The rehab centres and special schools we supply keep asking for a standing power wheelchair for children. It's for children of 110 to 150 cm and up to 60 kg, who should be able to sit or stand in it and drive it themselves either way. The centres own the chairs, pass them from child to child and pay for the repairs. So a carer has to refit one with a few hand keys, and a technician has to reach whatever wears.

It has to stay under 600 mm wide and 950 mm long for their doors and lifts, and under 110 kg with its battery. I want 4 km/h on the level, 5-degree ramps with a full load, and 10 km on a charge. Make it 24 V with 500 W of drive power. The centres' chargers have three-pin XLR plugs, so it must take those. Going from sitting to standing should take 20 seconds at most. A child who goes limp or has a spasm can push forward with 400 N at chest height, and that has to hold. Small fingers and feet will get everywhere, so nothing may crush them. With a flat battery, staff must still be able to lower the child and push the chair away. It will go through the EN 12184 tests. Think classrooms, corridors, dry playgrounds and spilt juice.

We'll build 150 a year, and I'd like parts and assembly to stay under 6,000 euros a chair. We have our own sheet-metal, welding, machining and coating shop and a few printers. For castings, forgings, extrusions, mouldings, foam, gears, springs, textiles and electronics we have the usual suppliers. Show me how you'd go about it before you order anything.

The designer's answer:

**Where the child goes**

I measure x to the child's left, y rearward from the drive axle and z up from the floor. Sizing starts from a 60 kg child in a chair at its 110 kg limit, so 170 kg rolling.

The usual layout is a seat that unfolds, with pivots at hip and knee that must line up with each child. For a chair that changes users, that means a refit of two joints. I turn it round. The child gets on from behind and stands on a plate between two rear legs, knees in padded cups, chest in a belted band. Only a saddle on an arm swings up behind the pelvis. In front stands a mast with a column that carries the tray, controls and band.

Drive wheels go in front at y 0 and castors at the ends of the legs, with swivels at y 596. The soles stay between the two. A castor reaches 110 mm from its swivel, and when the chair reverses, both can flip outward at once. With swivels 425 mm apart that would make the chair about 645 mm wide for a moment, too wide for the doors. So they stand 375 mm apart, which makes it 595 mm and leaves 310 mm between the legs to step through. The pan and 30 x 30 x 4 square tubes form the base.

**One pull for seat and column**

The saddle arm pivots at y 315, z 535, close to the knee. Seated, the child's weight acts 252 mm behind the pivot: 589 N x 0.252 m = 148 N m. The tray must sink with the child, so a rigid link joins the arm to the column's collar. One actuator then does both jobs, which the cost aim favours over a second lift.

I could drive the column and let the link raise the seat. But with the child seated the link is near its dead point, and the column moves only 17 mm per radian of the arm. That would take 148 / 0.017 = 8.7 kN. So the actuator pulls a nose on the arm at 112 mm radius. Its lever is 107 mm seated and shrinks to 36 mm upright. The upright end is the hard one: about 35 N m from the child, 31 from the column and tray, 5 from the seat, so 71 / 0.036 = 2.0 kN. I take a 4 kN self-locking unit. At 7 mm/s its 123 mm stroke takes 17.6 s. It can only pull, so it never adds its force to a descending seat.

With a flat battery, staff turn its screw with a crank, through a 6 mm hexagon socket in the back of the motor. At 4 mm a turn, 31 turns lower the child. For that the crank must act on the screw past the motor's gearing: at 7 mm/s the screw makes only 105 turns a minute, and the motor many more. On the motor's own shaft it would take hundreds of turns, so the supplier has to confirm the 4 mm before I order. A release that lets the seat sink by itself would be quicker, but couldn't be turned back off a finger. A crank has to come with each chair, with a 400 mm shaft to reach in from behind, between the calves; it isn't in the model yet.

The arm is two 8 mm S235 cheeks with a web, laser-cut and welded, open in front so that the link folds in. The seat pan is 3 mm sheet with bent hip wings. A 300 N sideways lean at 65 mm gives 19.5 N m on a bend 64 mm wide: 19,500 / 96 mm³ = 203 MPa. That is too near S235's yield, so the pan is S355.

**Holding 400 N at the chest**

The column is an extruded 6063 profile: a centre tube with a square lobe on each side. Steel would do, but aluminium keeps weight off the top. It runs on four 61907 ball bearings in two steel channels with milled raceways. With the tray post fully out, the band set right back and the tray tilted up, the chest pad is 682 mm above the upper bearings, and the bearing pairs are 215 mm apart. The upper pair carries 400 x (682 + 215) / 215 = 1,669 N, or 830 N a bearing, which is light for that size. Acetal buttons, shimmed to each frame, take the side play.

Inside the tube slides a second profile, the post, on acetal guides, with its own 1.2 kN actuator and 126 mm of travel. The tray tilts 10 degrees each way on top. Two 7 mm plungers lock it: with the tray up and the band back, 400 N x 134 mm = 53 N m, or about 590 N on each at 45 mm radius, 15 MPa in shear.

The band is the awkward part. From standing to sitting the hips drop 243 mm and move 193 mm back, but the column sinks only 185 mm. A band fixed to the tray would ride up the child. So its carrier sets back up to 100 mm by hand, and the chest block floats down up to 120 mm on cam followers, with constant-force springs to carry its weight. The post supplies what is missing upward.

**Feet and knees**

The footplate rises 100 mm on a scissor under a bellows. Its rear corners are cut back to stay 26 mm from the legs; full ones would sink to about 10 mm from them. It is hardest to lift at the bottom, where the screw needs 5.6 times the load: 650 N with the plate gives 3.7 kN, against 5.2 kN rated. A planetary gearmotor turns a Tr16 x 4 screw, which locks itself. Thrust bearings on both sides of the block's wall keep that force off the gearmotor. Each knee cup slides 65 mm on a 22 mm rod, clamped by one set screw.

**Driving with a child upright**

On a 5-degree ramp 170 kg needs 145 N, plus about 33 N of rolling drag. At 127 mm radius that is 11.3 N m a wheel. Two 250 W wheelchair motors with 32:1 worm gearboxes give 19 N m at 94 rpm. Hub motors would also do, but then a wheel repair involves the motor and its cable. The upright motors leave 80 mm between them, and a 74 mm lithium pack fits there. At 3 kg for 24 V, 15 Ah, it helps the mass limit.

EN 12184 calls for brakes that close by themselves. A 0.7 N m spring brake on each motor gives 22 N m at the wheel; holding the ramp takes 9. A bar joins both release levers to one red knob, for pushing. The wheel sits 51 mm outside the outer bearing, so with 830 N on it the 17 mm C45 axle sees 42 N m, or 88 MPa. Torque, shocks and the axle's notches come on top, so its fatigue life is still to be calculated. Airless tyres on sand-cast rims leave no punctures to repair.

**Covers, wiring, small fingers**

At 150 a year the three large covers are vacuum-formed ABS, since injection moulds of that size would eat the cost aim. Most small covers that come in pairs or fours are injection moulded. The odd shapes are mostly printed.

The gap between the shell's bezel and the sinking column is 3.9 mm, as a child's finger enters at 4. A printed bezel in a formed shell can't hold that 0.1 mm, so the gap must shrink or be set on each chair. The arm's nose passes the back plate at about 28 mm. A pressure-sensitive edge under the link stops the descent. A pad under the seat motor stops seat and footplate from rising; the plate stays 25 mm below it at the worst position.

Most cables run inside the covers, and the tray cable goes up through column and post. One stop line feeds the relay coil, the brakes and the drivers of the motor bridges, so opening it stops everything. Each buckle has a switch: with one open the chair neither drives nor raises the seat, but the seat can still be lowered. The charge socket is a three-pin XLR.

**Building and repairing it**

The base is welded and coated, then gets castors, drives, battery and foot lift. Column, post and rollers are built on the bench and lowered into the mast from above. Seat, link and actuator follow on clipped, screwed and pressed pins, then electronics, tray and band, and last the covers, knee cups and wheels. For service, the shell unscrews, as do the side covers once the wheels and knee cups are off, the two power boards share one plate, and the link and the arm turn in replaceable bushes.

**Against the brief**

- Length: met, 833 mm with castors trailing. Width: met, 520 mm over the wheel caps, 557 mm in a turn that swings both castors to one side, and 595 mm for a moment when both flip outward.
- Mass: met on paper, at an estimated 93 to 99 kg. To be weighed.
- 60 kg: both lifts manage it, with 2.0 of 4 kN and 3.7 of 5.2 kN before friction. The strength of arm, pivots and scissor isn't shown yet and needs its own sums.
- Children of 110 to 150 cm: missed on paper above about 122 cm. Upright, the hip pads' centres are 549 to 649 mm above the footplate, but a 150 cm child's hips are at about 0.53 x 1,500 = 795 mm. Saddle and knee cups need height adjustment. I estimate the band suits 224 to 315 mm from hip to chest, and only when set right back. To be tested.
- Speed: met, 4.5 km/h. Ramp: the torque is enough, 11.3 of 19 N m. Seated, nearly nine tenths of the child's weight rests on the castors, so the drive wheels' grip is to be tested.
- 10 km: to be tested. Rolling takes about 93 Wh at the wheels, from a 360 Wh pack.
- Standing in 20 s: 17.6 s at 7 mm/s. The supplier has to guarantee at least 6.2 mm/s under load on a low battery. 24 V, 500 W and the XLR plug: met. Whether the centres' chargers suit a lithium pack that is full at 29.4 V is to be checked.
- 400 N at the chest: to be tested. The column's bearings and the tilt lock hold on paper. The weak spots are the band's cam followers, only 30 mm apart in height, and the set screws that hold its depth. The upper followers take 400 x 125 / 30 / 2 = 833 N each; their grooves and the screws' grip must be checked against the load before release.
- Fingers and feet: to be tested, since the 25 mm gap over the footplate and the folding link rely on the pressure switches. The link's switch can't stop a seat that is lowered by hand. There the self-locking screw stops it when staff let go of the crank, and they can turn it back up to free a finger. Whether they notice one in time is to be tested.
- Playgrounds and spilt juice: to be tested. The controls are sealed and the pan drains, but juice can enter round the column, so the boards need a coating, not specified yet.
- Flat battery: the seat lowers by hand and the knob releases the brakes. The wheels still turn the worm gearboxes, so their supplier must state the push force. The crank's 4 mm a turn is to be confirmed by the supplier. The post doesn't follow then, and I expect the band to shift up to 22 mm on the trunk. To be tested.
- EN 12184 and refit by a carer: to be tested. Stability needs care: with the castors turned forward they touch at y 550, while the seated hips are at 567. The rearward tipping angle has yet to be worked out. Sideways, the worst case is a standing child with the castors turned inward. I put the common centre of mass at about 620 mm up and 250 mm back, where the tipping line runs 189 mm to the side. 189 / 620 gives about 17 degrees.
- 6,000 euros: not costed. The single seat and column drive, flat laser-cut steel, formed covers and standard bought drives serve it.

design.py (build123d, millimetres) builds the pieces and their assembly, and ends with product, the parts list, where each made piece names the folder of its shop programs. Its other words: bodies: what moves as one, the first standing still; joins: how the copies of a body hold; joints: a tree, each at 0 in the pose drawn; stops: copies that meet at the end of a range; loops: pins that close a linkage; couples: gears, screws, belts and cables; rolls: how it runs on the floor; springs: their two ends; cables: drawn only; order: each copy with the way it comes from, and how far; show: about six seconds of the product at work; along: threaded on before the wire is fixed; slings: cloth or cord fast to two bodies; limbs: a latch, tab or flap that bends as part of its piece; carries: the load of its use; yearly: how many are made in a year; spec: the ratings, loads, sizes and flows of such a product; drives: what moves each axis; tools: tool points with their payload; unit: two parts of one bought reducer or screw. Part 1 of 5:

FILE: design.py
"""Paediatric standing power wheelchair. x is to the child's left, y rearward, z up; the origin lies on the floor under the drive axle."""

import functools
import math

from build123d import *


# ---------------------------------------------------------------- sizes
PITCH = {3: 0.5, 4: 0.7, 5: 0.8, 6: 1, 8: 1.25, 10: 1.5, 12: 1.75, 16: 1, 17: 1}
CLEAR = {3: 3.4, 4: 4.5, 5: 5.5, 6: 6.6, 8: 9}
BEARING_GRIP, PIN_GRIP = 0.02, 0.04  # interference of the outer rings, and of pressed 12 mm pins

# Base
PAN_Z, PAN_T = 64, 6
DECK_Z = PAN_Z + PAN_T
RAIL, RAIL_X = 30, 203
RAIL_WALL, RAIL_R = 4, 6  # hot-finished square tube
CORNER_Y, CORNER_TURN, CORNER_L = 192, 40, 81
REAR_RAIL_Y = 462
LEG_X, LEG_W, LEG_T, LEG_R, LEG_SLOPE = 187.5, 65, 15, 24, 52  # with both castors flipped outward the chair stays under 600 wide
LEG_TOP, LEG_KNEE_Y, TRIM_T = 184, 523, 3

# Castors
SWIVEL_Y, TRAIL, CASTOR_D, CASTOR_W = 596, 46, 127, 32
FORK_T, FORK_GAP, CROWN_T, CROWN_Z, CASTOR_HEAD = 4, 46, 5, 142, (44, 42)  # the head's diameter over the crown, and through it
HEAD_RING = (151, 153, 0.8)  # the groove round it: from, to, depth
STEM_BEARING, STEM_SPACER, STEM_SHIM, STEM_HEAD = (15, 35, 11), 13.5, 1.5, 22  # 6202; the diameter of the stem's countersink
STEM_L = 2 * STEM_BEARING[2] + STEM_SPACER
STEM_Z = LEG_TOP - LEG_T - STEM_SHIM - STEM_L

# Drive; lengths along the axle count from the gearbox's outer face
WHEEL_D, WHEEL_X, TYRE_W = 254, 227, 48
AXLE_Z = WHEEL_D / 2
TYRE_HOLES, TYRE_HOLE_D, TYRE_HOLE_R = 36, 13, 110
RIM_D, RIM_FLANGE, TYRE_BORE = 184, (196, 3), 177  # the knurled seat, the flange on each side of it, and the tyre before it is stretched on
GEARBOX_X, GEARBOX_W, GEARBOX_PLATE_T, MOTOR_Y = 110, 64, 8, 28
GEARBOX_BOLTS = [(a * 24, b * 24) for a in (-1, 1) for b in (-1, 1)]
MOTOR_TOP, BRAKE_H, BRAKE_HUB = 183, 18, 5  # above the axle
BRAKE_SCREWS = [(0, -29), (-25, 14.5), (25, 14.5)]
RELEASE_ARM, RELEASE_SWING, RELEASE_T = 30, 40, 4  # the brakes' release levers
FREEWHEEL_BAR, FREEWHEEL_KNOB, FREEWHEEL_HOLE = (10, 4), (157, 25), (57.5, 16)  # its section; the knob's x and diameter; y and diameter of the shell's notch
AXLE_BEARING, OUTER_BEARING_AT = (17, 40, 12), 60  # 6203
CIRCLIP, SEAL = (42.5, 1.75), (25, 42, 7)  # groove and thickness of DIN 472 40; lip seal
HOUSING_FLANGE, SPIGOT_D = 10, 46
HUB_AT, HUB_L, WEB_AT, WEB_T = 86, 40, 116, 6
KEY_W, KEY_L, KEYS_AT = 5, 36, (-32, 105)  # DIN 6885 A 5 x 5
CAP_D, CAP_FACE, CAP_SCREW_R, CAP_WELL_D = 196, 148, 55, 8.5
STAR_R, STAR_TIP, STAR_WAIST, STAR_T = 75, 17, 41, 2
STAR_PEG_R, STAR_PEG_D, STAR_PEG_L = 32, 8, 8

# Mast
LOBE_X, LOBE_Y, LOBE = 82, 122, 45
ROLLER, ROLLER_Z, ROLLER_X, STUD_D, STUD_DEPTH, BUTTON_PEG = (35, 55, 10), (275, 490), 105.5, 20, 46, (12, 8)  # 61907
MAST_X, MAST_T, MAST_GAP, MAST_LEG, MAST_TOP = 125, 5, ROLLER[1] - 0.6, 48, 580  # the gap as bent
RACE_GAP, RACE_DEPTH, SIDE_PLAY, BUTTON_SHIM = ROLLER[1] + 0.3, 39.5, 0.15, 1  # the raceways are milled; the shims are picked to suit each frame
MAST_FRONT, MAST_BACK = LOBE_Y - MAST_GAP / 2 - MAST_T, LOBE_Y + MAST_GAP / 2 + MAST_T
BACK_T = 8
BACK_Y = MAST_BACK + BACK_T
SPACER_X, SPACER_Z, SPACER_L = 86, (420, 500), 25
COVER_SCREW = (108, 590)
SKIRT_SCREWS = [(122, 140), (112, 215)]

# Lift column and post
COLUMN_Y, COLUMN_W, COLUMN_D, COLUMN_R, COLUMN_WALL = 113, 88, 78, 12, 3.5
COLUMN_Z, COLUMN_TOP, FOOT_T, COLUMN_GROOVE = 245, 748, 8, (3.5, 10)  # the groove's width and depth, too narrow for a finger
COLLAR_Z, COLLAR_H, COLLAR_LEDGE, LOBE_CAP_H = COLUMN_TOP, 30, 2.5, 22
BEZEL_GAP, BEZEL_T, BEZEL_Z = 3.9, 3, 630  # a child's finger enters no gap under 4
TIE_ROD_D, TIE_ROD_L = 8, 553
POST_W, POST_D, POST_R, POST_WALL, POST_Z, POST_TOP = 74, 64, 6, 3.5, 447, 897
POST_GROOVE_Y, POST_PIN, POST_STROKE = 10, (-6, 820), 126
CROSS_PIN_GROOVE, ROD_EYE_TOP = (9, 6), 14  # diameter and width, for the set screw in the actuator's eye
POST_SCREWS = [(-24, 882), (-24, 891), (-12, 882), (12, 882), (24, 882), (24, 891)]
GUIDE_H, GUIDE_FLANGE, SHOE_H = 25, 3, 15
POST_PAD, POST_PAD_SCREWS, POST_VENT_Z = (70, 12, 38), (-22, 22), 795
COLUMN_CABLE, HEAD_CABLE_Y, FLOOR_CABLE_X, BELLOWS_CABLE_X = (-22, 410), 130, -54, -150
GROMMET_D, HEAD_CABLE_D, GUARD_T = 16, 14, 1.5  # the holes pass the cables' plugs
WALL_CLIP, FLOOR_CLIP, CLIP_REACH, CLIP_RISE = (-52, 220), (-105, 183), 10, 4.2  # where the cables are held

# Seat linkage, as (y, z)
PIVOT, CRANK, CRANK_DIP, NOSE_R = (315, 535), 112, 42, 13  # over the knee; the arm's nose reaches forward and down, and stays 25 from back plate and collar
LINK_TOP, LINK_FOOT = (184, 763), (415, 604)
LIFT_FOOT = (190, 210)
SEAT_RANGE = (-62, 14)
LINK_L = math.dist(LINK_TOP, LINK_FOOT)
LINK_T, LINK_H, ARM_T, ARM_GAP, ARM_LEAN = 15, 25, 8, 16, 17
ARM_GRIP, PIN_D, BUSH_D, EYE_W = ARM_GAP + 2 * ARM_T, 12, 14, 15
PIN_SHIM, PIN_PLAY = 1.2, 0.3  # under a clevis pin's clip: a shim, picked to suit the welded and coated plates, and the play it leaves
LINK_EDGE, LINK_EDGE_END = (14, 8), 16  # the safety edge under the link: its section, and how near it comes to the pins
FORK_IN, FORK_CHEEK, PIVOT_SEAT, PIVOT_SCREWS, PIVOT_FLANGE = 18.5, 10, 16, (-13.5, 13.5), 3
ARM_WEB_AT, ARM_WEB_L, ARM_WEB_T = (403, 516), 105, 4
SEAT_AT, SEAT_LEAN, SEAT_PAN_T, SADDLE_T = (442, 645), 10, 3, 34
SEAT_PAN_R = 6  # inside the bends of the hip wings
HIP_X, HIP_AT, HIP_PAD_T = 133, (133, 64), 23
HIP_SCREWS = [(a * 29, b * 44) for a in (-1, 1) for b in (-1, 1)]

# Knee cups
KNEE_X, KNEE_Y, KNEE_Z, KNEE_W, KNEE_T = 97, 250, 455, 106, 3
KNEE_OVAL, KNEE_LEAN = (68, 42), 10
KNEE_SCREWS = [(-3, 67), (-3, -67), (-32, 0), (28, 29), (28, -29)]
KNEE_ROD_X, KNEE_ROD_D, KNEE_ROD_L, KNEE_RANGE = 137, 22, 145, (-10, 55)
KNEE_BLOCK, KNEE_BLOCK_X = 40, (92, 154)

# Foot lift
FOOTPLATE_Z, FOOTPLATE_T, FOOT_RANGE = 186, 4, (-38, 62)  # at its highest the plate stays 25 under the seat motor's safety pad
FOOTPLATE_NOTCH = (38, 232)  # half width and rear edge: it clears the seat actuator's tube at its furthest lean, and ends before the bellows' cuff
SCISSOR_X, SCISSOR_Y, SCISSOR_L, SCISSOR_T, SCISSOR_H = -125, 330, 240, 8, 26
TRACK_Y, TRACK_T, TRACK_PIN, TRACK_H, TRACK_SCREWS, SLEEVE_D = 65, 10, 22, 40, (-95, 30), 16
UPPER_PIN, UPPER_H, TRACK_DOWEL, FOOT_DOWEL = 14, 28, -35, (6, 16)
LOW_Z, HIGH_Z = DECK_Z + TRACK_PIN, FOOTPLATE_Z - UPPER_PIN
OUTER_Y = TRACK_Y - 0.5 - SCISSOR_T
INNER_Y = OUTER_Y - 1 - SCISSOR_T
THRUST_X, THRUST_L, THRUST_W = -18, 46, 70
THRUST_SCREWS = [(a * 13, b * 13) for a in (-1, 1) for b in (-1, 1)]
THRUST_FEET = [(x, y) for x in (10, 36) for y in (-26, 26)]
THRUST_DOWELS = [(23, y) for y in (-26, 26)]
THRUST_BEARING, THRUST_WALL, LOCK_NUT_T = (17, 30, 9), (36, 43), 6  # a 51103 on each side of the block's wall
LIMIT_Y, LIMIT_SCREWS = -36, (10, 18)
CROSSHEAD_T, NUT_SCREWS, LEAD = 25, (-17, 17), 4
BELLOWS_HALF, BELLOWS_FOLD, BELLOWS_FOLDS, BELLOWS_CUFF, BELLOWS_T = (178, 115), 20, 4, 4, 1.5
HEEL_X, HEEL_W, HEEL_T, HEEL_SCREWS = 79, 83, 2.5, (300, 420)
INSTEP, STRAP_T, BINDING_D = (375, 17), 1.5, 5
STRAP_W, STRAP_ARCH, STRAP_TAIL = 25, (17, 32, 80), 21  # webbing 25; the arch's shoulder, apex and radius

# Tray head and tray
TILT_AT, TILT_RANGE, HEAD_W = (84, 912), 10, 88
TILT_STOP, TILT_LOCK, CHEEK_WINDOW, CHEEK_SCREW = (22, -2), (45, -5), (50, -4.5), (21, -34)  # from the tilt axis
PLUNGER_D, PLUNGER_NECK, PLUNGER_STROKE, PLUNGER_X, PLUNGER_SCREW_X = 7, 4, 5, (29, 76), 34
PLUNGER_SPRING, PLUNGER_FLAT = (0.7, 6.4, 16, 20), 1.2  # wire, outside, fitted and free length
TILT_BUTTON, TILT_BUTTON_OFF, TILT_BUTTON_X = (22, 15), 3, (71, 78)
YOKE_T, YOKE_IN, YOKE_RIB = 4, 44.5, (45, 28)  # the rib's depth at the cheek and at its end
YOKE_R = 7.5  # inside the yoke's bends
HEAD_BARREL, HEAD_TOP = 14, 7  # the head block's heights over the axis, which clear those bends at full tilt
TRAY_Z, TRAY_T, TRAY_FLOOR, TRAY_POCKET = 937, 20, 14, 9
TRAY_SCREWS = [(x, y) for x in (-26, 26) for y in (32, 152)]
POD_AT, POD_D, POD_H, POD_EAR_T, PANEL_D, PANEL_T = (138, 6), 140, 23, 3, 132, 2
KEY_BOARD_Z, PANEL_SEAT = 7 - POD_H, TRAY_T - PANEL_T
POD_EARS = [(75 * math.cos(math.radians(a)), 75 * math.sin(math.radians(a))) for a in (80, 220, 315)]
PANEL_SCREWS = [(61 * math.cos(math.radians(a)), 61 * math.sin(math.radians(a))) for a in (90, 210, 330)]
STICK_AT, STOP_AT, POWER_AT, KEYS_SLOT, POD_NOTCH = (0, -26), (37, 12), (-38, -12), (-8, 14), (0, 68.5)
STICK_SCREWS = [(a * 16, b * 16) for a in (-1, 1) for b in (-1, 1)]

# Chest band
BAND_Z, BAND_TRAVEL, ROD_D = 999, 40, 6
ROD_SEAT, WIRE_SEAT = 6.05, 6.4  # for retaining compound, and for epoxy with room for the bent legs' scatter
BLOCK_Y, BLOCK_W, BLOCK_T, BLOCK_H = 195, 80, 35, 101
ROD_Y, ROD_Z, ROD_L, ROD_FLAT, ROD_LOCK_X = 221, (32, -10), 183, 1, 13  # the set screws stand past the middle, so that no flat comes out on a rod's loaded side
PLATE_SCREWS = [(x, z) for x in (-28, 28) for z in (952, BAND_Z)]
LOOP_Y, LOOP_W, LOOP_TOP, LOOP_DEEP, WIRE_R = 201, 42, 1070, 24, 9
CHEST_PLATE, CHEST_PLATE_T = (130, 173, 1001), 4
CLAMP_X, CLAMP_H, CLAMP_DEEP, CLAMP_FRONT, CLAMP_HALF = 107, 84, 18, 12, 9
WIRE_DEEP, WIRE_PIN, HORN = 14, 8, (8, 16)  # the wire's legs and their cross screws in the clamp; the horn that its bow is hooked behind
BAND_CORNER, SPLAY, FRONT_PLATE_AT, REAR_PLATE_AT = (166, 312), 32, 40, 40
TRUNK, TRUNK_T, TRUNK_SEAT, TRUNK_BACK_T = (60, 80), 7, 2, 4
TRUNK_SCREWS = [(-9, -29), (-9, 29), (19, -29), (19, 29)]
ANCHOR_SCREWS = [(12, -10), (12, 10)]  # through the side strap
SIDE_WIRE, SIDE_WIRE_FACE, SIDE_WIRE_END = (38, 10.3), -50, 0
BELT_W, BUCKLE_Y, BUCKLE_L, BUCKLE_BAR = 38, 414, 44, (15, 4)  # webbing 38
STRAP_LAP = 60  # box-stitched, under the rear trunk plate
BACK_PAD_Y, BACK_PAD_T, BACK_CLAMP_X = 456, 28, 48

# The band's carrier is set back by hand on two rods under the tray. The chest block floats in it on four cam followers, and two constant-force springs carry its weight
DEPTH_TRAVEL, DEPTH_ROD_D, DEPTH_ROD_X, DEPTH_ROD_Z, DEPTH_FLAT, DEPTH_LOCK_Y = 100, 14, 58, 926, 1.5, 174
ROD_BOSS, ROD_BOSS_Y = (25, 20), (151, 185)
FLOAT, FOLLOWER, FOLLOWER_Y, FOLLOWER_Z = 120, (16, 11, 6), 207, (876, 906)  # CF 6: the ring's diameter and width, and the stud
FOLLOWER_HEAD, FOLLOWER_STUD, FOLLOWER_PLAY = 12.2, 16, 0.2
BLOCK_LEG_Z, BLOCK_GAP = 870, (35, 903)  # the block's legs straddle the seat link: width and top of the gap
SLIDE_IN, SLIDE_CHEEK, SLIDE_WING, SLIDE_Y = BLOCK_W / 2 + 0.5, 8, 69, (158, 186, 208, 217)  # the fronts of spring case and cheeks; the rears of wings and cheeks
DRUM, DRUM_X, DRUM_Z, DRUM_PIN, TAPE_T = (32, 20), 23, 903, (6, 80), 0.3

# Electrics
BATTERY, BATTERY_Y, BRACKET_T, BRACKET_W = (74, 96, 220), 18, 2, 60
BATTERY_PAD, PAD_GAP = (56, 24, 4), 3
BATTERY_PLUG, PLUG_SUNK, MINUS_AT = (22, 10.5, 28), 8, (-92, 460)  # XT90
BRACKET_SCREWS = [(x, y) for y in (-46, 82) for x in (-21, 21)]
SHELL_SCREWS = [(-18, -70), (18, -70)]
SHELF_Z, SHELF_L, CARRIER_T, SOCKET_AT, SOCKET_X, PORT_D = 628, 34, 4, (41, 530), 116, 24
CARRIER_Y = MAST_FRONT - SPACER_L
BOARD_T, STANDOFF_L, STANDOFF_D = 1.6, 12, 4.2
DRIVE_BOARD, DRIVE_BOARD_Z = (150, 90), 412
LIFT_BOARD, LIFT_BOARD_Z = (150, 80), 507
KEY_BOARD, KEY_BOARD_AT = (80, 72), (0, 4)
LAMP_BOARD, LAMP_Z, LAMP_SCREWS, LAMP_SPACER = (116, 44), 262, [(-11, 10), (11, 10)], 25
DRIVE_PLUGS = {"supply": (0, 33), "right motor": (-42, -33), "left motor": (42, -33), "right brake": (-60, 34), "left brake": (60, 34), "bus": (38, 37)}
LIFT_PLUGS = {"supply": (0, -30), "lift": (-44, -30), "foot": (-58, 20), "post": (58, 20), "tray": (52, -10), "bus": (48, -32), "lamp": (24, 32), "relay": (-24, 33), "inhibit": (-24, 24)}
KEY_PLUGS = {"tray": (-20, 28), "joystick": (-26, -4), "keypad": (-2, 15), "buttons": (20, 14), "buckle": (0, 30)}
LAMP_PLUG = (28, 14)
RELAY_AT, FUSE_AT, BRANCH_AT, BRANCH_PITCH = (-38, 596), (30, 576), (26, 600), 12

# Covers
COVER_T, SEAM_Y, SKIRT_Z, SHELL_HALF = 2.5, 64, 75, 198
SIDE_IN, SIDE_Z, COVER_STANDOFF, SKIRT_SHIM, SKIRT_SPACER = 112, 103, (7.1, 5), 1, 70
SEAT_T = 2.7  # the side cover's wall under its screws, where the sheet is drawn least
SIDE_SCREWS = [(COVER_STANDOFF[1], *COVER_SCREW), *((SKIRT_SHIM + SKIRT_SPACER, *place) for place in SKIRT_SCREWS)]
SMILE_LAMPS = [(-48, 272), (-26, 259), (0, 255), (26, 259), (48, 272)]
FLAP_TAB, FLAP_BEAD, FLAP_TETHER = 3, 0.5, (40, 585, 4)  # how far the tab stands off; the beads' height; y, z and diameter of the tether's hole
FLAP_ROOT = (-130, 40, 574)  # where the open flap bends, under its tether
# Front shell: lines that run from the seam round to the middle, each as nine places (x, y, z).
SHELL_SKIRT = [(222, 70, 40), (221, 20, 40), (220, -20, 40), (219, -45, 40), (217, -60, 40), (214, -68, 40), (202, -72, 40), (104, -92, 40), (0, -98, 40)]
SHELL_RIM = [(207, 70, 254), (205.5, 20, 249), (204, -24, 236), (203, -60, 210), (203, -80, 163), (204, -78, 105), (196, -76, 60), (104, -95, 55), (0, -101, 55)]
SHELL_SHOULDER = [(188, 70, 263), (187, 20, 259), (187, -25, 246), (185, -63, 219), (181, -87, 172), (169, -92, 116), (142, -93, 78), (78, -101, 71), (0, -103, 71)]
BIB_FOOT = [(170, 70, 272), (170, 20, 267), (169, -25, 255), (166, -66, 226), (157, -92, 180), (136, -100, 128), (104, -102, 97), (55, -104, 88), (0, -105, 87)]
BIB_EDGE = [(162, 70, 279), (162, 20, 274), (161, -27, 261), (157, -69, 230), (147, -97, 184), (126, -105, 134), (97, -107, 106), (52, -109, 99), (0, -110, 98)]
BIB_MIDDLE = [(153, 70, 282), (150, 21, 277), (142, -22, 268), (133, -59, 248), (121, -87, 215), (103, -102, 179), (78, -107, 158), (42, -109, 152), (0, -110, 151)]
TOWER_FOOT = [(145, 70, 284), (138, 22, 279), (123, -18, 272), (109, -48, 260), (96, -73, 238), (80, -89, 218), (60, -96, 209), (32, -99, 206), (0, -100, 205)]
TOWER_CHIN = [(144, 70, 298), (137, 22, 296), (121, -18, 290), (105, -47, 279), (91, -66, 258), (75, -77, 238), (56, -82, 228), (30, -84, 225), (0, -85, 224)]
TOWER_PLAN = [(1, 0), (0.945, 0.32), (0.84, 0.59), (0.73, 0.78), (0.63, 0.89), (0.52, 0.955), (0.39, 0.985), (0.21, 0.997), (0, 1)]
TOWER_ROWS = [(340, 142, -79), (420, 139, -75), (500, 136, -70), (560, 132, -65), (600, 127, -59), (630, 121, -47), (652, 111, -28), (666, 95, -2), (673, 72, 26), (675, 46, 46)]  # height, half width, front
CROWN_DRAFT = 0.05
SIDE_ROWS = [(85, 144, 168), (284, 143, 168), (420, 140, 168), (520, 137, 168), (575, 135, 167), (607, 132, 160), (629, 128, 147), (643, 123, 130), (650, 118, 108)]  # height, outer face, rear face
SHOULDER_ROWS = [(104, 286, 167), (145, 283, 165), (162, 278, 164), (171, 272, 162), (190, 261, 158), (MAST_X + SKIRT_SHIM + SKIRT_SPACER + SEAT_T, 252, 151)]  # x, top, rear
WING = (163, 208, 420, 490)  # outer face, rear face, underside, top
WING_BLEND = [(-2, 157), (2, 150), (8, 144), (15, 141), (28, 138)]  # distance from the wing, outer face


def sin(angle):
    return math.sin(math.radians(angle))


def cos(angle):
    return math.cos(math.radians(angle))


def tan(angle):
    return math.tan(math.radians(angle))


def swung(point, about, angle):
    a, b = point[0] - about[0], point[1] - about[1]
    return about[0] + a * cos(angle) - b * sin(angle), about[1] + a * sin(angle) + b * cos(angle)


def lift_for(seat):
    """How far the column stands above its place when the seat arm is turned so far."""
    y, z = swung(LINK_FOOT, PIVOT, seat)
    return z + math.sqrt(LINK_L**2 - (y - LINK_TOP[0]) ** 2) - LINK_TOP[1]


def stroke_for(seat):
    """How far the seat actuator is run out from its place when the seat arm is turned so far."""
    return math.dist(LIFT_FOOT, swung(NOSE, PIVOT, seat)) - LIFT_L


def span_for(rise):
    """The scissor's span with the footplate so far above its place."""
    return math.sqrt(SCISSOR_L**2 - (HIGH_Z - LOW_Z + rise) ** 2)


NOSE = (PIVOT[0] - CRANK * cos(CRANK_DIP), PIVOT[1] - CRANK * sin(CRANK_DIP))
LIFT_L = math.dist(LIFT_FOOT, NOSE)
LIFT_LEAN = math.degrees(math.atan2(NOSE[0] - LIFT_FOOT[0], NOSE[1] - LIFT_FOOT[1]))
STANDING, SEATED = (math.trunc(10 * stroke_for(a)) / 10 for a in SEAT_RANGE[::-1])
COLUMN_RANGE = tuple(round(lift_for(a), 1) for a in SEAT_RANGE)
CORNER_END = (RAIL_X - CORNER_L * sin(CORNER_TURN), CORNER_Y - CORNER_L * cos(CORNER_TURN))
MAST_RAIL_TURN, MAST_RAIL_L = 90 - CORNER_TURN, CORNER_END[0] - MAST_X
SPAN = span_for(0)
SCISSOR_ANGLE = math.degrees(math.acos(SPAN / SCISSOR_L))
CROSSHEAD_RANGE = tuple(round(SPAN - span_for(r), 1) for r in FOOT_RANGE)
# The foot lift's end switches see the crosshead's edge just before the sleeves reach the slots' ends: x, and the way that each one's tab points.
LIMITS = [(SCISSOR_X + span_for(rise) + way * (CROSSHEAD_T / 2 - 0.5), way) for rise, way in zip(FOOT_RANGE, (1, -1))]
FOOT_DOWELS = [*((TRACK_DOWEL, SCISSOR_Y + s * (TRACK_Y + TRACK_T / 2)) for s in (-1, 1)), *((THRUST_X + x, SCISSOR_Y + y) for x, y in THRUST_DOWELS)]
MOTOR_X, RELEASE_Z = GEARBOX_X - GEARBOX_W / 2, AXLE_Z + MOTOR_TOP + BRAKE_H + BRAKE_HUB
RELEASE_TIP = swung((0, RELEASE_ARM), (0, 0), RELEASE_SWING / 2)
FREEWHEEL_Z = RELEASE_Z + RELEASE_T + 0.2 + FREEWHEEL_BAR[1] / 2
LEG_FOOT = (LEG_KNEE_Y - (LEG_TOP - DECK_Z - LEG_T * cos(LEG_SLOPE)) / tan(LEG_SLOPE), DECK_Z + LEG_T * cos(LEG_SLOPE))

# ---------------------------------------------------------------- helpers
X, Y, Z = Vector(1, 0, 0), Vector(0, 1, 0), Vector(0, 0, 1)
FROM_BASE = (Align.CENTER, Align.CENTER, Align.MIN)


def outline(points):
    """A closed outline through corners (a, b) or (a, b, radius)."""
    edges, ends = [], []
    for before, corner, after in zip(points[-1:] + points[:-1], points, points[1:] + points[:1]):
        p, radius = Vector(*corner[:2]), corner[2] if len(corner) > 2 else 0
        u, v = (Vector(*before[:2]) - p).normalized(), (Vector(*after[:2]) - p).normalized()
        half = math.acos(max(-1, min(1, u.dot(v)))) / 2
        reach = radius / math.tan(half)
        ends.append((p + u * reach, p + v * reach))
        edges.append([Edge.make_three_point_arc(p + u * reach, p + (u + v).normalized() * (radius / math.sin(half) - radius), p + v * reach)] if radius else [])
    for k, (a, b) in enumerate(zip(ends, ends[1:] + ends[:1])):
        if (a[1] - b[0]).length > 1e-5:
            edges[k].append(Edge.make_line(a[1], b[0]))
    face = Face(Wire([e for some in edges for e in some]))
    return face if face.normal_at().Z > 0 else -face


def both(half):
    """A half outline and its mirror image."""
    return [*half, *((-p[0], *p[1:]) for p in half[::-1] if p[0])]


def strip(points, t, r):
    """The section of a bent sheet: one face runs through the points, the metal lies to their left, r is the inside radius where a point gives none."""
    ways = [(Vector(*b[:2]) - Vector(*a[:2])).normalized() for a, b in zip(points, points[1:])]
    near, far = [], []
    for p, u, v in zip(points, ways[:1] + ways, ways + ways[-1:]):
        turn, shift, inside = u.cross(v).Z, (Z.cross(u) + Z.cross(v)) * (t / (1 + u.dot(v))), p[2] if len(p) > 2 else r
        bent = abs(turn) > 1e-6
        near.append((*p[:2], bent * (inside + t * (turn > 0))))
        far.append((p[0] + shift.X, p[1] + shift.Y, bent * (inside + t * (turn < 0))))
    return outline(near + far[::-1])


def oval(wide, high):
    """An oval of four arcs, upright, with half axes wide and high."""
    end = 0.8 * wide**2 / high + 0.2 * wide
    flank = ((high - end) ** 2 + wide**2 - end**2) / (2 * (wide - end))
    way = Vector(flank - wide, high - end).normalized()
    x, y = way.X * end, high - end + way.Y * end
    arcs = [((x, -y), (wide, 0), (x, y)), ((x, y), (0, high), (-x, y)), ((-x, y), (-wide, 0), (-x, -y)), ((-x, -y), (0, -high), (x, -y))]
    return Face(Wire([Edge.make_three_point_arc(*a) for a in arcs]))


def prism(face, start, end, plane=Plane.XY, mode=Mode.ADD):
    """Extrudes an outline that lies on the plane, from start to end along its normal."""
    extrude(plane.offset(start) * face, end - start, dir=plane.z_dir, mode=mode)


def turned(points, mode=Mode.ADD):
    """Revolves a half section (radius, z) about z."""
    revolve(Plane.XZ * outline(points), Axis.Z, mode=mode)


def posts(places, way, d, length, mode=Mode.ADD):
    with Locations([Plane(origin=p, z_dir=way).location for p in places]):
        Cylinder(d / 2, length, align=FROM_BASE, mode=mode)


def holes(places, way, d, depth):
    posts(places, way, d, depth, Mode.SUBTRACT)


def blind_threads(places, way, d, depth):
    holes(places, way, d, depth)
    holes(places, way, round(d - PITCH[d], 1), depth + 2.5 * PITCH[d])


def countersunk(places, way, d, depth):
    """Clearance holes for ISO 10642 heads."""
    holes(places, way, CLEAR[d], depth)
    with Locations([Plane(origin=p, z_dir=way).location for p in places]):
        Cone(1.12 * d, CLEAR[d] / 2, 1.12 * d - CLEAR[d] / 2, align=FROM_BASE, mode=Mode.SUBTRACT)


def block(xs, ys, zs, mode=Mode.ADD):
    with Locations((sum(xs) / 2, sum(ys) / 2, sum(zs) / 2)):
        Box(abs(xs[1] - xs[0]), abs(ys[1] - ys[0]), abs(zs[1] - zs[0]), mode=mode)


def rounded(xs, ys, r):
    return outline([(xs[0], ys[0], r), (xs[1], ys[0], r), (xs[1], ys[1], r), (xs[0], ys[1], r)])


def centred(w, h, r):
    return rounded((-w / 2, w / 2), (-h / 2, h / 2), r)


def corners(size, inset):
    return [(a * (size[0] / 2 - inset), b * (size[1] / 2 - inset)) for a in (-1, 1) for b in (-1, 1)]


def pad(face, thick, edge):
    """A foam pad with a flat back, 2 degrees of draft and a round edge."""
    with BuildPart() as p:
        extrude(face, thick, taper=2)
        fillet(p.faces().sort_by(Axis.Z)[-1].edges(), edge)
    return p.part


def bosses(places, d, high, way=1):
    """Screw bosses with a degree of draft, from their tips at these places along z."""
    with Locations([Plane(origin=p, z_dir=way * Z).location for p in places]):
        Cone(d / 2, d / 2 + high * tan(1), high, align=FROM_BASE)


def cored(whole, room, places, d):
    """A cover: the whole solid less its room, in which the bosses stand."""
    with BuildPart() as standing:
        bosses([(a, b, 0) for a, b in places], d, 30)
    return whole - (room - standing.part)


def mirrored(part):
    with BuildPart() as p:
        mirror(part, about=Plane.YZ)
    return p.part


def stations(rows, count):
    """Rows of places at even steps, on curves that pass through the given ones and never overshoot them."""
    flat = [[v for p in row for v in p] for row in rows]
    steps = [math.dist(a, b) for a, b in zip(flat, flat[1:])]
    rates = [[(v - u) / h for u, v in zip(a, b)] for a, b, h in zip(flat, flat[1:], steps)]
    slopes = [rates[0], *([2 * p * q / (p + q) if p * q > 0 else 0 for p, q in zip(a, b)] for a, b in zip(rates, rates[1:])), rates[-1]]
    out = []
    for i in range(count):
        s, k = i * sum(steps) / (count - 1), 0
        while k < len(steps) - 1 and s > steps[k]:
            s, k = s - steps[k], k + 1
        t, h = s / steps[k], steps[k]
        r = [(1 + 2 * t) * (1 - t) ** 2 * a + t * (1 - t) ** 2 * h * p + t * t * (3 - 2 * t) * b + t * t * (t - 1) * h * q for a, b, p, q in zip(flat[k], flat[k + 1], slopes[k], slopes[k + 1])]
        out.append([Vector(*r[j:j + 3]) for j in range(0, len(r), 3)])
    return out


def inward(bands, wall):
    """The same bands of lines, moved in by wall; at a crease they meet in a mitre."""
    def normal(band, i, j):
        row, lo, hi = band[i], band[max(i - 1, 0)], band[min(i + 1, len(band) - 1)]
        return (row[min(j + 1, len(row) - 1)] - row[max(j - 1, 0)]).cross(hi[j] - lo[j]).normalized()

    ways = [[[normal(band, i, j) for j in range(len(row))] for i, row in enumerate(band)] for band in bands]
    for a, b in zip(ways, ways[1:]):
        a[-1] = b[0] = [(p + q) / (1 + p.dot(q)) for p, q in zip(a[-1], b[0])]
    return [[[p + n * wall for p, n in zip(row, way)] for row, way in zip(band, normals)] for band, normals in zip(bands, ways)]


# ---------------------------------------------------------------- base
def make_floor_pan():
    edge = RAIL_X + RAIL / 2 - 4
    with BuildPart() as p:
        prism(outline(both([(34, -56, 6), (34, -22, 6), (MAST_X + 4, -22, 6), (MAST_X + 4, 119, 8), (156, 119, 10), (edge, CORNER_Y - 3, 30), (edge, REAR_RAIL_Y, 6), (151, REAR_RAIL_Y, 5), (151, 473, 5)])), 0, PAN_T)
        holes([(x, y, 0) for x, y in BRACKET_SCREWS], Z, 5, PAN_T)
        holes([(x, SCISSOR_Y + s * (TRACK_Y + TRACK_T / 2), 0) for x in TRACK_SCREWS for s in (-1, 1)], Z, CLEAR[5], PAN_T)
        holes([(THRUST_X + x, SCISSOR_Y + y, 0) for x, y in THRUST_FEET], Z, CLEAR[6], PAN_T)
        holes([(x, y, 0) for x, y in FOOT_DOWELS], Z, FOOT_DOWEL[0] - PIN_GRIP / 2, PAN_T)
        holes([(x + way * a, SCISSOR_Y + LIMIT_Y, 0) for x, way in LIMITS for a in LIMIT_SCREWS], Z, 3, PAN_T)
        prism(rounded((BELLOWS_CABLE_X - 4.5, BELLOWS_CABLE_X + 4.5), (198, 288), 4), 0, PAN_T, mode=Mode.SUBTRACT)  # cable way under the bellows
        holes([(FLOOR_CLIP[0], FLOOR_CLIP[1] + CLIP_REACH, 0)], Z, 4, PAN_T)
        holes([(x, y, 0) for x, y in ((-172, 330), (172, 330), (0, LOBE_Y))], Z, 10, PAN_T)  # drains
    return p.part


def rail_tube(start, end):
    prism(centred(RAIL, RAIL, RAIL_R), start, end)
    prism(centred(RAIL - 2 * RAIL_WALL, RAIL - 2 * RAIL_WALL, RAIL_R - RAIL_WALL), start, end, mode=Mode.SUBTRACT)


SIDE_RAIL_L = LEG_KNEE_Y - (LEG_TOP - DECK_Z - RAIL / 2) / tan(LEG_SLOPE) - CORNER_Y
REAR_RAIL_L = 2 * LEG_X - LEG_W


def make_side_rail(side):
    """Along z, y pointing down; mitred to the corner rail, bevelled to the leg."""
    with BuildPart() as p:
        rail_tube(-RAIL, SIDE_RAIL_L + RAIL)
        split(bisect_by=Plane(origin=(0, 0, 0), z_dir=(side * tan(CORNER_TURN / 2), 0, 1)))
        split(bisect_by=Plane(origin=(0, 0, SIDE_RAIL_L), z_dir=(0, -1 / tan(LEG_SLOPE), -1)))
    return p.part


def make_side_rail_left():
    return make_side_rail(1)


def make_side_rail_right():
    return make_side_rail(-1)


def make_corner_rail():
    with BuildPart() as p:
        rail_tube(-RAIL, CORNER_L + RAIL)
        split(bisect_by=Plane(origin=(0, 0, 0), z_dir=(tan(CORNER_TURN / 2), 0, 1)))
        split(bisect_by=Plane(origin=(0, 0, CORNER_L), z_dir=(tan(MAST_RAIL_TURN / 2), 0, -1)))
    return p.part


def make_mast_rail():
    """Carries the side rail's bending into the mast."""
    with BuildPart() as p:
        rail_tube(-RAIL, MAST_RAIL_L)
        split(bisect_by=Plane(origin=(0, 0, 0), z_dir=(tan(MAST_RAIL_TURN / 2), 0, 1)))
    return p.part


def make_rear_rail():
    with BuildPart() as p:
        rail_tube(0, REAR_RAIL_L)
    return p.part


def leg_plan(width):
    return outline(both([(width / 2, -250), (width / 2, width / 2, width / 2 - 0.5)]))


def make_leg():
    """Origin on top, over the castor's stem."""
    line, bore = [(LEG_W, 0), (LEG_KNEE_Y - SWIVEL_Y, 0), (LEG_FOOT[0] - SWIVEL_Y, LEG_FOOT[1] - LEG_TOP)], STEM_BEARING[0] / 2
    with BuildPart() as p:
        prism(strip(line, LEG_T, LEG_R), -LEG_W / 2, LEG_W / 2, Plane.YZ)
        prism(leg_plan(LEG_W), -150, 10, mode=Mode.INTERSECT)
        turned([(0, 0), (STEM_HEAD / 2, 0), (bore, bore - STEM_HEAD / 2), (bore, -LEG_T), (0, -LEG_T)], Mode.SUBTRACT)  # for the castor's stem
    return p.part


def make_leg_trim():
    drop = LEG_TOP - DECK_Z - RAIL - 4
    line = [(LEG_KNEE_Y - SWIVEL_Y - drop / tan(LEG_SLOPE), -drop), (LEG_KNEE_Y - SWIVEL_Y, 0), (LEG_W, 0)]
    with BuildPart() as p:
        prism(strip(line, TRIM_T, LEG_R + LEG_T), -LEG_W / 2, LEG_W / 2, Plane.YZ)
        prism(leg_plan(LEG_W - 6), -150, 10, mode=Mode.INTERSECT)
    return p.part


def make_gearbox_plate():
    with BuildPart() as p:
        prism(outline([(-18, DECK_Z - AXLE_Z), (MAST_FRONT, DECK_Z - AXLE_Z), (MAST_FRONT, 100), (72, 100, 8), (54, 50, 12), (-46, 50, 20), (-46, -42, 10)]), 0, GEARBOX_PLATE_T)
        holes([(0, 0, 0)], Z, SPIGOT_D + 0.3, GEARBOX_PLATE_T)
        holes([(a, b, 0) for a, b in GEARBOX_BOLTS], Z, CLEAR[8], GEARBOX_PLATE_T)
    return p.part


def make_mast_channel(side, milled=True):
    """Origin at the foot of the web's outer face; the flanges point to -x on the left, to +x on the right."""
    half, high = MAST_GAP / 2 + MAST_T, MAST_TOP - DECK_Z
    ear = COVER_SCREW[0] - LOBE_Y
    with BuildPart() as p:
        prism(strip([(-MAST_LEG, -half), (0, -half), (0, half), (-MAST_LEG, half)], MAST_T, MAST_T), 0, high)
        prism(outline([(ear - 9, high - 1), (ear + 16, high - 1), (ear + 16, high + 18, 8), (ear - 9, high + 18, 8)]), -MAST_T, 0, Plane.YZ)
        holes([(0, ear, COVER_SCREW[1] - DECK_Z)], -X, COVER_STANDOFF[0], MAST_T)
        holes([(0, y - LOBE_Y, z - DECK_Z) for y, z in SKIRT_SCREWS], -X, 4, MAST_T)
        holes([(SPACER_X - MAST_X, -half, z - DECK_Z) for z in SPACER_Z], Y, 5, MAST_T)
        if milled:
            block((-MAST_LEG, RACE_DEPTH - MAST_LEG), (-RACE_GAP / 2, RACE_GAP / 2), (0, high), Mode.SUBTRACT)
        if side < 0:
            mirror(about=Plane.YZ, mode=Mode.REPLACE)
    return p.part


def make_mast_channel_left():
    return make_mast_channel(1)


def make_mast_channel_right():
    return make_mast_channel(-1)


def cable_arch(grow):
    half, high = 9 + grow, 26 + grow
    return Pos(FLOOR_CABLE_X, 0) * outline([(-half, 0), (half, 0), (half, high, 6 + grow), (-half, high, 6 + grow)])


def make_back_plate():
    with BuildPart() as p:
        prism(rounded((-SIDE_IN, SIDE_IN), (0, MAST_TOP - DECK_Z), 3), 0, BACK_T)
        holes([(WALL_CLIP[0] + CLIP_REACH, WALL_CLIP[1] - DECK_Z, 0)], Z, 4, BACK_T)
        prism(cable_arch(0), 0, BACK_T, mode=Mode.SUBTRACT)
    return p.part


def make_edge_guard():
    with BuildPart() as p:
        prism(cable_arch(2.5), -GUARD_T, BACK_T + GUARD_T)
        prism(cable_arch(-GUARD_T), -GUARD_T, BACK_T + GUARD_T, mode=Mode.SUBTRACT)
        prism(cable_arch(4) - cable_arch(0), 0, BACK_T, mode=Mode.SUBTRACT)
    return p.part


def make_cable_clip():
    """Origin under its screw."""
    with BuildPart() as p:
        block((-CLIP_REACH, 5), (-5, 5), (0, 2))
        posts([(-CLIP_REACH, -5, CLIP_RISE)], Y, 2 * CLIP_RISE, 10)
        holes([(-CLIP_REACH, -5, CLIP_RISE)], Y, 6.2, 10)
        holes([(0, 0, 0)], Z, CLEAR[4], 2)
    return p.part


def make_pivot_cheek():
    """Origin on the pivot. A gusset that spreads the seat's moment down the back plate, and shields the whole sweep of the arm's nose."""
    back = BACK_Y - PIVOT[0]
    with BuildPart() as p:
        prism(outline([(back, -140), (-62, -116, 30), (34, 0, 26), (14, 26, 26), (-104, 52, 20), (back, 45)]), 0, FORK_CHEEK)
        holes([(0, 0, 0)], Z, PIVOT_SEAT, FORK_CHEEK)
        holes([(a, 0, 0) for a in PIVOT_SCREWS], Z, 5, FORK_CHEEK)
    return p.part


def make_actuator_lug():
    back = BACK_Y - LIFT_FOOT[0]
    with BuildPart() as p:
        prism(outline([(back, -36), (16, -16, 14), (16, 17, 14), (back, 22)]), 0, ARM_T)
        holes([(0, 0, 0)], Z, PIN_D, ARM_T)
    return p.part


def make_knee_block():
    """Along z; origin on the rod's axis, in the middle of the bar."""
    with BuildPart() as p:
        prism(centred(KNEE_BLOCK, KNEE_BLOCK, 0), KNEE_BLOCK_X[0] - KNEE_ROD_X, KNEE_BLOCK_X[1] - KNEE_ROD_X)
        holes([(-KNEE_BLOCK / 2, 0, 0)], X, KNEE_ROD_D + 0.25, KNEE_BLOCK)
        holes([(0, -KNEE_BLOCK / 2, 0)], Y, 8, KNEE_BLOCK / 2)
    return p.part


# ---------------------------------------------------------------- castors
def make_fork_crown():
    """Origin under it, on the stem's axis."""
    with BuildPart() as p:
        prism(rounded((-FORK_GAP / 2 - FORK_T + 1, FORK_GAP / 2 + FORK_T - 1), (-28, TRAIL + 12), 0), 0, CROWN_T)
        holes([(0, 0, 0)], Z, CASTOR_HEAD[1] + 0.4, CROWN_T)
    return p.part


def make_fork_cheek():
    """Origin on the floor under the stem."""
    tip = CASTOR_D / 2 - 14
    with BuildPart() as p:
        prism(outline([(-28, CROWN_Z - CROWN_T), (-28, CROWN_Z - 18, 6), (TRAIL - 8, tip, 10), (TRAIL + 12, tip, 10), (TRAIL + 12, CROWN_Z - CROWN_T)]), 0, FORK_T)
        holes([(TRAIL, CASTOR_D / 2, 0)], Z, 8.4, FORK_T)
    return p.part


def make_castor_head(stock=0):
    """Origin under the lower bearing; it reaches down through the crown, so that its bearings stand far apart. stock is left in the lower seat until the crown is welded on."""
    seat, wide, top, crown = (STEM_BEARING[1] - BEARING_GRIP) / 2, STEM_BEARING[2], STEM_L, CROWN_Z - STEM_Z
    outer, pilot = CASTOR_HEAD[0] / 2, CASTOR_HEAD[1] / 2
    low, high, floor = HEAD_RING[0] - STEM_Z, HEAD_RING[1] - STEM_Z, outer - HEAD_RING[2]
    with BuildPart() as p:
        turned([(seat + 0.5, 0), (pilot - 0.5, 0), (pilot, 0.5), (pilot, crown), (outer, crown), (outer, top - 1), (outer - 1, top), (seat + 0.5, top), (seat, top - 0.5),
                (seat, top - wide), (seat - 2, top - wide), (seat - 2, wide), (seat - stock, wide), (seat - stock, 0.5 + stock)])
        turned([(floor, low), (outer, low), (outer, high), (floor, high)], Mode.SUBTRACT)
    return p.part


STEM_END, STEM_NUT_H = -LEG_T - STEM_SHIM - STEM_L, 11.4
STEM_RELIEF, STEM_TIP = (STEM_END + 0.8, STEM_END - 1.7, 7.7), STEM_END - 15  # from, to, diameter

def make_castor_stem():
    """Origin on the leg's top. It is pressed through the leg at its full diameter and carries both bearings; the thread and its lock nut only clamp them."""
    r, head, (journal, start, neck) = STEM_BEARING[0] / 2, STEM_HEAD / 2, STEM_RELIEF
    tight, free = r + PIN_GRIP / 2, r - 0.015
    with BuildPart() as p:
        turned([(0, -0.2), (head - 0.8, -0.2), (head - 0.8, -0.8), (tight, tight - head), (tight, 1 - LEG_T), (free, 0.5 - LEG_T), (free, journal + 0.5), (free - 0.5, journal), (neck / 2, journal), (neck / 2, start),
                (5, start), (5, STEM_TIP + 1), (4, STEM_TIP), (0, STEM_TIP)])
    return p.part


def make_stem_nut():
    """Its flange bears on the lower bearing's inner ring."""
    with BuildPart() as p:
        with BuildSketch():
            RegularPolygon(7.5, 6, major_radius=False)
        extrude(amount=STEM_NUT_H)
        turned([(0, 0), (10.9, 0), (10.9, 1.5), (7, 3.5), (0, 3.5)])
        holes([(0, 0, 0)], Z, 10, STEM_NUT_H)
    return p.part


def sleeve(bore, d, length, lead=0.3):
    with BuildPart() as p:
        turned([(bore / 2, 0), (d / 2 - lead, 0), (d / 2, lead), (d / 2, length - lead), (d / 2 - lead, length), (bore / 2, length)])
    return p.part


def make_stem_spacer():
    return sleeve(STEM_BEARING[0] + 0.2, 21, STEM_SPACER)


def make_castor_wheel():
    r, w = CASTOR_D / 2, CASTOR_W / 2
    with BuildPart() as p:
        turned([(7.05, -w - 2), (17, -w - 2, 2), (20, -6, 4), (41, -6, 3), (44, -w + 1, 1), (47, -w + 1), (47, -w), (r, -w, 13), (r, w, 13), (47, w), (47, w - 1), (44, w - 1, 1), (41, 6, 3), (20, 6, 4), (17, w + 2, 2), (7.05, w + 2)])
    return p.part


def make_castor_sleeve():
    half, hub = FORK_GAP / 2, CASTOR_W / 2 + 2.2
    with BuildPart() as p:
        turned([(4.05, -half), (8, -half), (11, -hub), (7, -hub), (7, hub), (11, hub), (8, half), (4.05, half)])
    return p.part


# ---------------------------------------------------------------- drive
def keyway(at, depth_from):
    """The seat of a key in the axle."""
    prism(outline([(-KEY_W / 2, at - KEY_L / 2, 2.499), (KEY_W / 2, at - KEY_L / 2, 2.499), (KEY_W / 2, at + KEY_L / 2, 2.499), (-KEY_W / 2, at + KEY_L / 2, 2.499)]), -20, -depth_from, Plane.XZ, Mode.SUBTRACT)


AXLE_THREAD = (HUB_AT + HUB_L + 2, HUB_AT + HUB_L + 19)


def make_axle(keyways=True):
    r, inner, end = AXLE_BEARING[0] / 2, -GEARBOX_W + 6, HUB_AT + HUB_L - 1
    with BuildPart() as p:
        turned([(0, inner), (r - 0.8, inner), (r, inner + 0.8), (r, AXLE_BEARING[2]), (11, AXLE_BEARING[2]), (11, OUTER_BEARING_AT), (r, OUTER_BEARING_AT), (r, end - 0.8), (r - 0.8, end), (4.8, end),
                (4.8, AXLE_THREAD[0]), (6, AXLE_THREAD[0]), (6, AXLE_THREAD[1] - 1.2), (4.8, AXLE_THREAD[1]), (0, AXLE_THREAD[1])])
        for at in KEYS_AT * keyways:
            keyway(at, r - 3)
    return p.part


def make_key():
    with BuildPart() as p:
        prism(centred(KEY_W, KEY_L, 2.499), 0, KEY_W)
    return p.part


CIRCLIP_AT, SEAL_AT = OUTER_BEARING_AT + AXLE_BEARING[2], HUB_AT - 1.5 - SEAL[2]


def make_bearing_housing(grooved=True):
    """A seat from each end: the outer bearing is pressed against its shoulder and locates the axle, the inner one floats."""
    tight, free, foot, end = (AXLE_BEARING[1] - BEARING_GRIP) / 2, (AXLE_BEARING[1] + BEARING_GRIP) / 2, GEARBOX_PLATE_T, SEAL_AT + SEAL[2]
    seal, land, floor = SEAL[1] / 2, AXLE_BEARING[1] / 2 - 2.5, AXLE_BEARING[2] + 0.5
    with BuildPart() as p:
        turned([(free + 0.5, 0.5), (SPIGOT_D / 2 - 0.5, 0.5), (SPIGOT_D / 2, 1), (SPIGOT_D / 2, foot), (44, foot), (45, foot + 1), (45, foot + HOUSING_FLANGE - 1), (44, foot + HOUSING_FLANGE), (26, foot + HOUSING_FLANGE, 1),
                (26, end - 1), (25, end), (seal + 0.5, end), (seal, end - 0.5), (seal, SEAL_AT), (tight + 0.4, SEAL_AT), (tight, SEAL_AT - 0.4), (tight, OUTER_BEARING_AT), (land, OUTER_BEARING_AT), (land, floor), (free, floor), (free, 1)])
        if grooved:
            holes([(0, 0, CIRCLIP_AT)], Z, CIRCLIP[0], CIRCLIP[1] + 0.1)
        holes([(a, b, foot) for a, b in GEARBOX_BOLTS], Z, CLEAR[8], HOUSING_FLANGE)
    return p.part


def make_circlip():  # DIN 472 40
    with BuildPart() as p:
        add(ring(35.5, CIRCLIP[0], CIRCLIP[1]))
        block((-3, 3), (0, CIRCLIP[0]), (0, CIRCLIP[1]), Mode.SUBTRACT)
    return p.part


def make_seal_sleeve():
    return sleeve(AXLE_BEARING[0] + 0.1, SEAL[0], HUB_AT - CIRCLIP_AT, 0.4)


def make_shaft_seal():
    lip, r, wide = SEAL[0] / 2, SEAL[1] / 2, SEAL[2]
    with BuildPart() as p:
        turned([(lip, 1), (lip + 1.5, 1), (lip + 1.5, wide - 2), (r - 1.5, wide - 2), (r - 1.5, 0), (r, 0), (r, wide), (lip, wide)])
    return p.part


def three(r):
    return [(r * sin(a), r * cos(a)) for a in (0, 120, 240)]


TYRE_AT = WHEEL_X - GEARBOX_X


RIM_ENDS = (TYRE_AT - TYRE_W / 2 - 1, TYRE_AT + 20)


def rim_recesses():
    """The cast faces on both sides of the web."""
    r, web = RIM_D / 2, WEB_AT + WEB_T
    return [(22, HUB_AT), (26, WEB_AT, 4), (r - 8, WEB_AT, 4), (r - 5, RIM_ENDS[0])], [(r - 5, RIM_ENDS[1]), (r - 7, web, 4), (22, web), (20, HUB_AT + HUB_L)]


def make_rim(keyed=True):
    r, (inner, outer), bore = RIM_D / 2, RIM_ENDS, AXLE_BEARING[0] / 2 + 0.02
    lip, t = RIM_FLANGE[0] / 2, RIM_FLANGE[1]
    with BuildPart() as p:
        turned([(bore + 0.5, HUB_AT), *rim_recesses()[0], (lip, inner), (lip, inner + t), (r, inner + t), (r, outer - t), (lip, outer - t), (lip, outer - 1.5), (lip - 1.5, outer), *rim_recesses()[1],
                (bore + 0.5, HUB_AT + HUB_L), (bore, HUB_AT + HUB_L - 0.5), (bore, HUB_AT + 0.5)])
        if keyed:
            block((-KEY_W / 2, KEY_W / 2), (0, bore + 2.3), (HUB_AT, HUB_AT + HUB_L), Mode.SUBTRACT)
            holes([(x, y, WEB_AT) for x, y in three(CAP_SCREW_R)], Z, 4, WEB_T)
    return p.part


def make_tyre():
    """Warmed, and levered over the rim's outer flange; it grips the knurled seat, between the flanges."""
    r, lip, bore, w = WHEEL_D / 2, RIM_FLANGE[0] / 2 + 0.6, TYRE_BORE / 2, TYRE_W / 2
    inner, outer = RIM_ENDS[0] + RIM_FLANGE[1] - TYRE_AT, RIM_ENDS[1] - RIM_FLANGE[1] - TYRE_AT
    with BuildPart() as p:
        turned([(bore, inner), (lip, inner), (lip + 2, -w), (r, -w, 22), (r, w, 22), (lip + 2, w), (lip, outer + RIM_FLANGE[1]), (lip, outer), (bore, outer)])
        holes([(TYRE_HOLE_R * cos(k * 360 / TYRE_HOLES), TYRE_HOLE_R * sin(k * 360 / TYRE_HOLES), -w) for k in range(TYRE_HOLES)], Z, TYRE_HOLE_D, TYRE_W)
    return p.part


CAP_RIM, CAP_SEAT = TYRE_AT + 20.3, WEB_AT + WEB_T + 3


def cap_wells():
    with BuildPart() as p:
        for x, y in three(CAP_SCREW_R):
            with Locations((x, y, CAP_SEAT)):
                Cone(CAP_WELL_D / 2 - 0.25, CAP_WELL_D / 2, CAP_FACE - CAP_SEAT, align=FROM_BASE)
        posts([(x, y, CAP_SEAT) for x, y in three(CAP_SCREW_R)], -Z, CLEAR[4], 3)
        bosses([(x, y, CAP_FACE - STAR_PEG_L) for x, y in three(STAR_PEG_R)], STAR_PEG_D, STAR_PEG_L)
    return p.part


def make_wheel_cap(hollow=True):
    r = CAP_D / 2
    with BuildPart() as p:
        under = [(0, CAP_FACE - 2.2), (r - 6.5, CAP_FACE - 2.2, 3), (r - 2.4, CAP_RIM + 3.4), (r - 2.2, CAP_RIM)] if hollow else [(0, CAP_RIM)]
        turned([*under, (r, CAP_RIM), (r - 0.2, CAP_RIM + 4, 3), (r - 5, CAP_FACE, 5), (0, CAP_FACE)])
        if hollow:
            bosses([(x, y, WEB_AT + WEB_T) for x, y in three(CAP_SCREW_R)], 11.6, CAP_FACE - 1 - WEB_AT - WEB_T)
            bosses([(x, y, CAP_FACE - STAR_PEG_L) for x, y in three(STAR_PEG_R)], 11.6, STAR_PEG_L - 1)
            add(cap_wells(), mode=Mode.SUBTRACT)
    return p.part


def make_cap_star():
    """Hides the cap's screws; three split pegs snap behind the cap's bosses, and ramps let it be prised off."""
    r, end = STAR_PEG_D / 2, -STAR_PEG_L
    with BuildPart() as peg:
        turned([(r - 1.4, 0), (r - 0.2, 0), (r - 0.2, end), (r + 0.5, end - 0.7), (r + 0.5, end - 1.2), (r - 0.4, end - 3), (r - 1.4, end - 3)])
        block((-r - 1, r + 1), (-1.9, 1.9), (end - 3, 0), Mode.SUBTRACT)
    with BuildPart() as p:
        with BuildSketch():
            with BuildLine():
                for a in (0, 120, 240):
                    tip, after = swung((-STAR_TIP, STAR_R), (0, 0), a), swung((STAR_TIP, STAR_R), (0, 0), a + 120)
                    Line(swung((STAR_TIP, STAR_R), (0, 0), a), tip)
                    ThreePointArc(tip, swung((0, STAR_WAIST), (0, 0), a + 60), after)
            make_face()
        extrude(amount=STAR_T, dir=Z)
        with Locations(three(STAR_PEG_R)):
            add(peg.part)
    return p.part


def make_gearmotor():
    """Origin on the output axis, in the middle of the gearbox; the motor stands upright."""
    half = GEARBOX_W / 2
    with BuildPart() as p:
        prism(outline([(-42, -42, 14), (58, -42, 8), (58, 48), (-42, 48, 14)]), -half, half, Plane.YZ)
        posts([(0, MOTOR_Y, 48)], Z, 62, 12)
        posts([(0, MOTOR_Y, 58)], Z, 76, MOTOR_TOP - 58)
        holes([(-half, 0, 0)], X, 30.1, GEARBOX_W)
        holes([(-8.2, 0, 0)], X, 52, 16.4)
        for s in (-1, 1):
            holes([(s * half, a, b) for a, b in GEARBOX_BOLTS], -s * X, 8, 16)
        holes([(x, MOTOR_Y + y, MOTOR_TOP) for x, y in BRAKE_SCREWS], -Z, 4, 10)
    return p.part


def make_worm_wheel():
    half, bore = GEARBOX_W / 2 - 0.5, AXLE_BEARING[0] / 2 + 0.02
    with BuildPart() as p:
        turned([(bore, -half), (15, -half), (15, -8), (25.5, -8), (25.5, 8), (15, 8), (15, half), (bore, half)])
        block((-KEY_W / 2, KEY_W / 2), (0, bore + 2.3), (-half, half), Mode.SUBTRACT)
    return p.part


def release_arm(turn, grow=0):
    return Rot(0, 0, turn) * rounded((-6 - grow, 6 + grow), (-6, RELEASE_ARM + 6), 5.9)


def make_brake():
    top = BRAKE_H + BRAKE_HUB
    with BuildPart() as p:
        turned([(0, 0), (36, 0), (36, BRAKE_H, 2), (18, BRAKE_H), (18, top + RELEASE_T), (0, top + RELEASE_T)])
        holes([(0, 0, top)], Z, 20.4, RELEASE_T)
        for turn in (-RELEASE_SWING / 2, 0, RELEASE_SWING / 2):
            prism(release_arm(turn, 0.02), top, top + RELEASE_T, mode=Mode.SUBTRACT)
        holes([(0, 0, top)], -Z, 12.1, 10.1)
        holes([(0, 0, top - 6.9)], -Z, 16.2, 3.2)
        holes([(x, y, 0) for x, y in BRAKE_SCREWS], Z, CLEAR[4], BRAKE_H)
    return p.part


def make_brake_lever():
    """Origin under its hub. Its cam lifts the brake's armature, and rests in a detent at each end."""
    with BuildPart() as p:
        turned([(0, -10), (8, -10), (8, -7), (6, -7), (6, 0), (10, 0), (10, RELEASE_T), (0, RELEASE_T)])
        prism(release_arm(0), 0, RELEASE_T)
        holes([(0, RELEASE_ARM, 0)], Z, 4, RELEASE_T)
    return p.part


def make_freewheel_bar():
    """Origin on the left lever's tip. Pulled out, it releases both brakes, and the chair can be pushed."""
    (wide, t), end = FREEWHEEL_BAR, FREEWHEEL_KNOB[0] + 5 - MOTOR_X - RELEASE_TIP[0]
    with BuildPart() as p:
        prism(rounded((-2 * MOTOR_X - 7, end), (-wide / 2, wide / 2), 2), -t / 2, t / 2)
        posts([(x, 0, -t / 2) for x in (-2 * MOTOR_X, 0)], Z, 15, t)
        holes([(x, 0, -t / 2) for x in (-2 * MOTOR_X, 0)], Z, 6.3, t)
    return p.part


def make_freewheel_knob():
    (wide, t), r = FREEWHEEL_BAR, FREEWHEEL_KNOB[1] / 2
    with BuildPart() as p:
        Sphere(r)
        block((-r, 5), (-wide / 2 - 0.2, wide / 2 + 0.2), (-t / 2 - 0.15, t / 2 + 0.15), Mode.SUBTRACT)  # with room for the adhesive
    return p.part


def make_shoulder_screw():
    """Origin on the shoulder's end."""
    high = FREEWHEEL_BAR[1] + 0.4
    with BuildPart() as p:
        turned([*shank(4, RELEASE_T), (2, 0), (3, 0), (3, high), (4.5, high), (4.5, high + 2.6), (0, high + 2.6)])
        hex_socket(2.5, high + 2.6, 2)
    return p.part


# ---------------------------------------------------------------- lift column and post; origins on the column's axis
LOBES = [(s * LOBE_X, LOBE_Y - COLUMN_Y) for s in (-1, 1)]
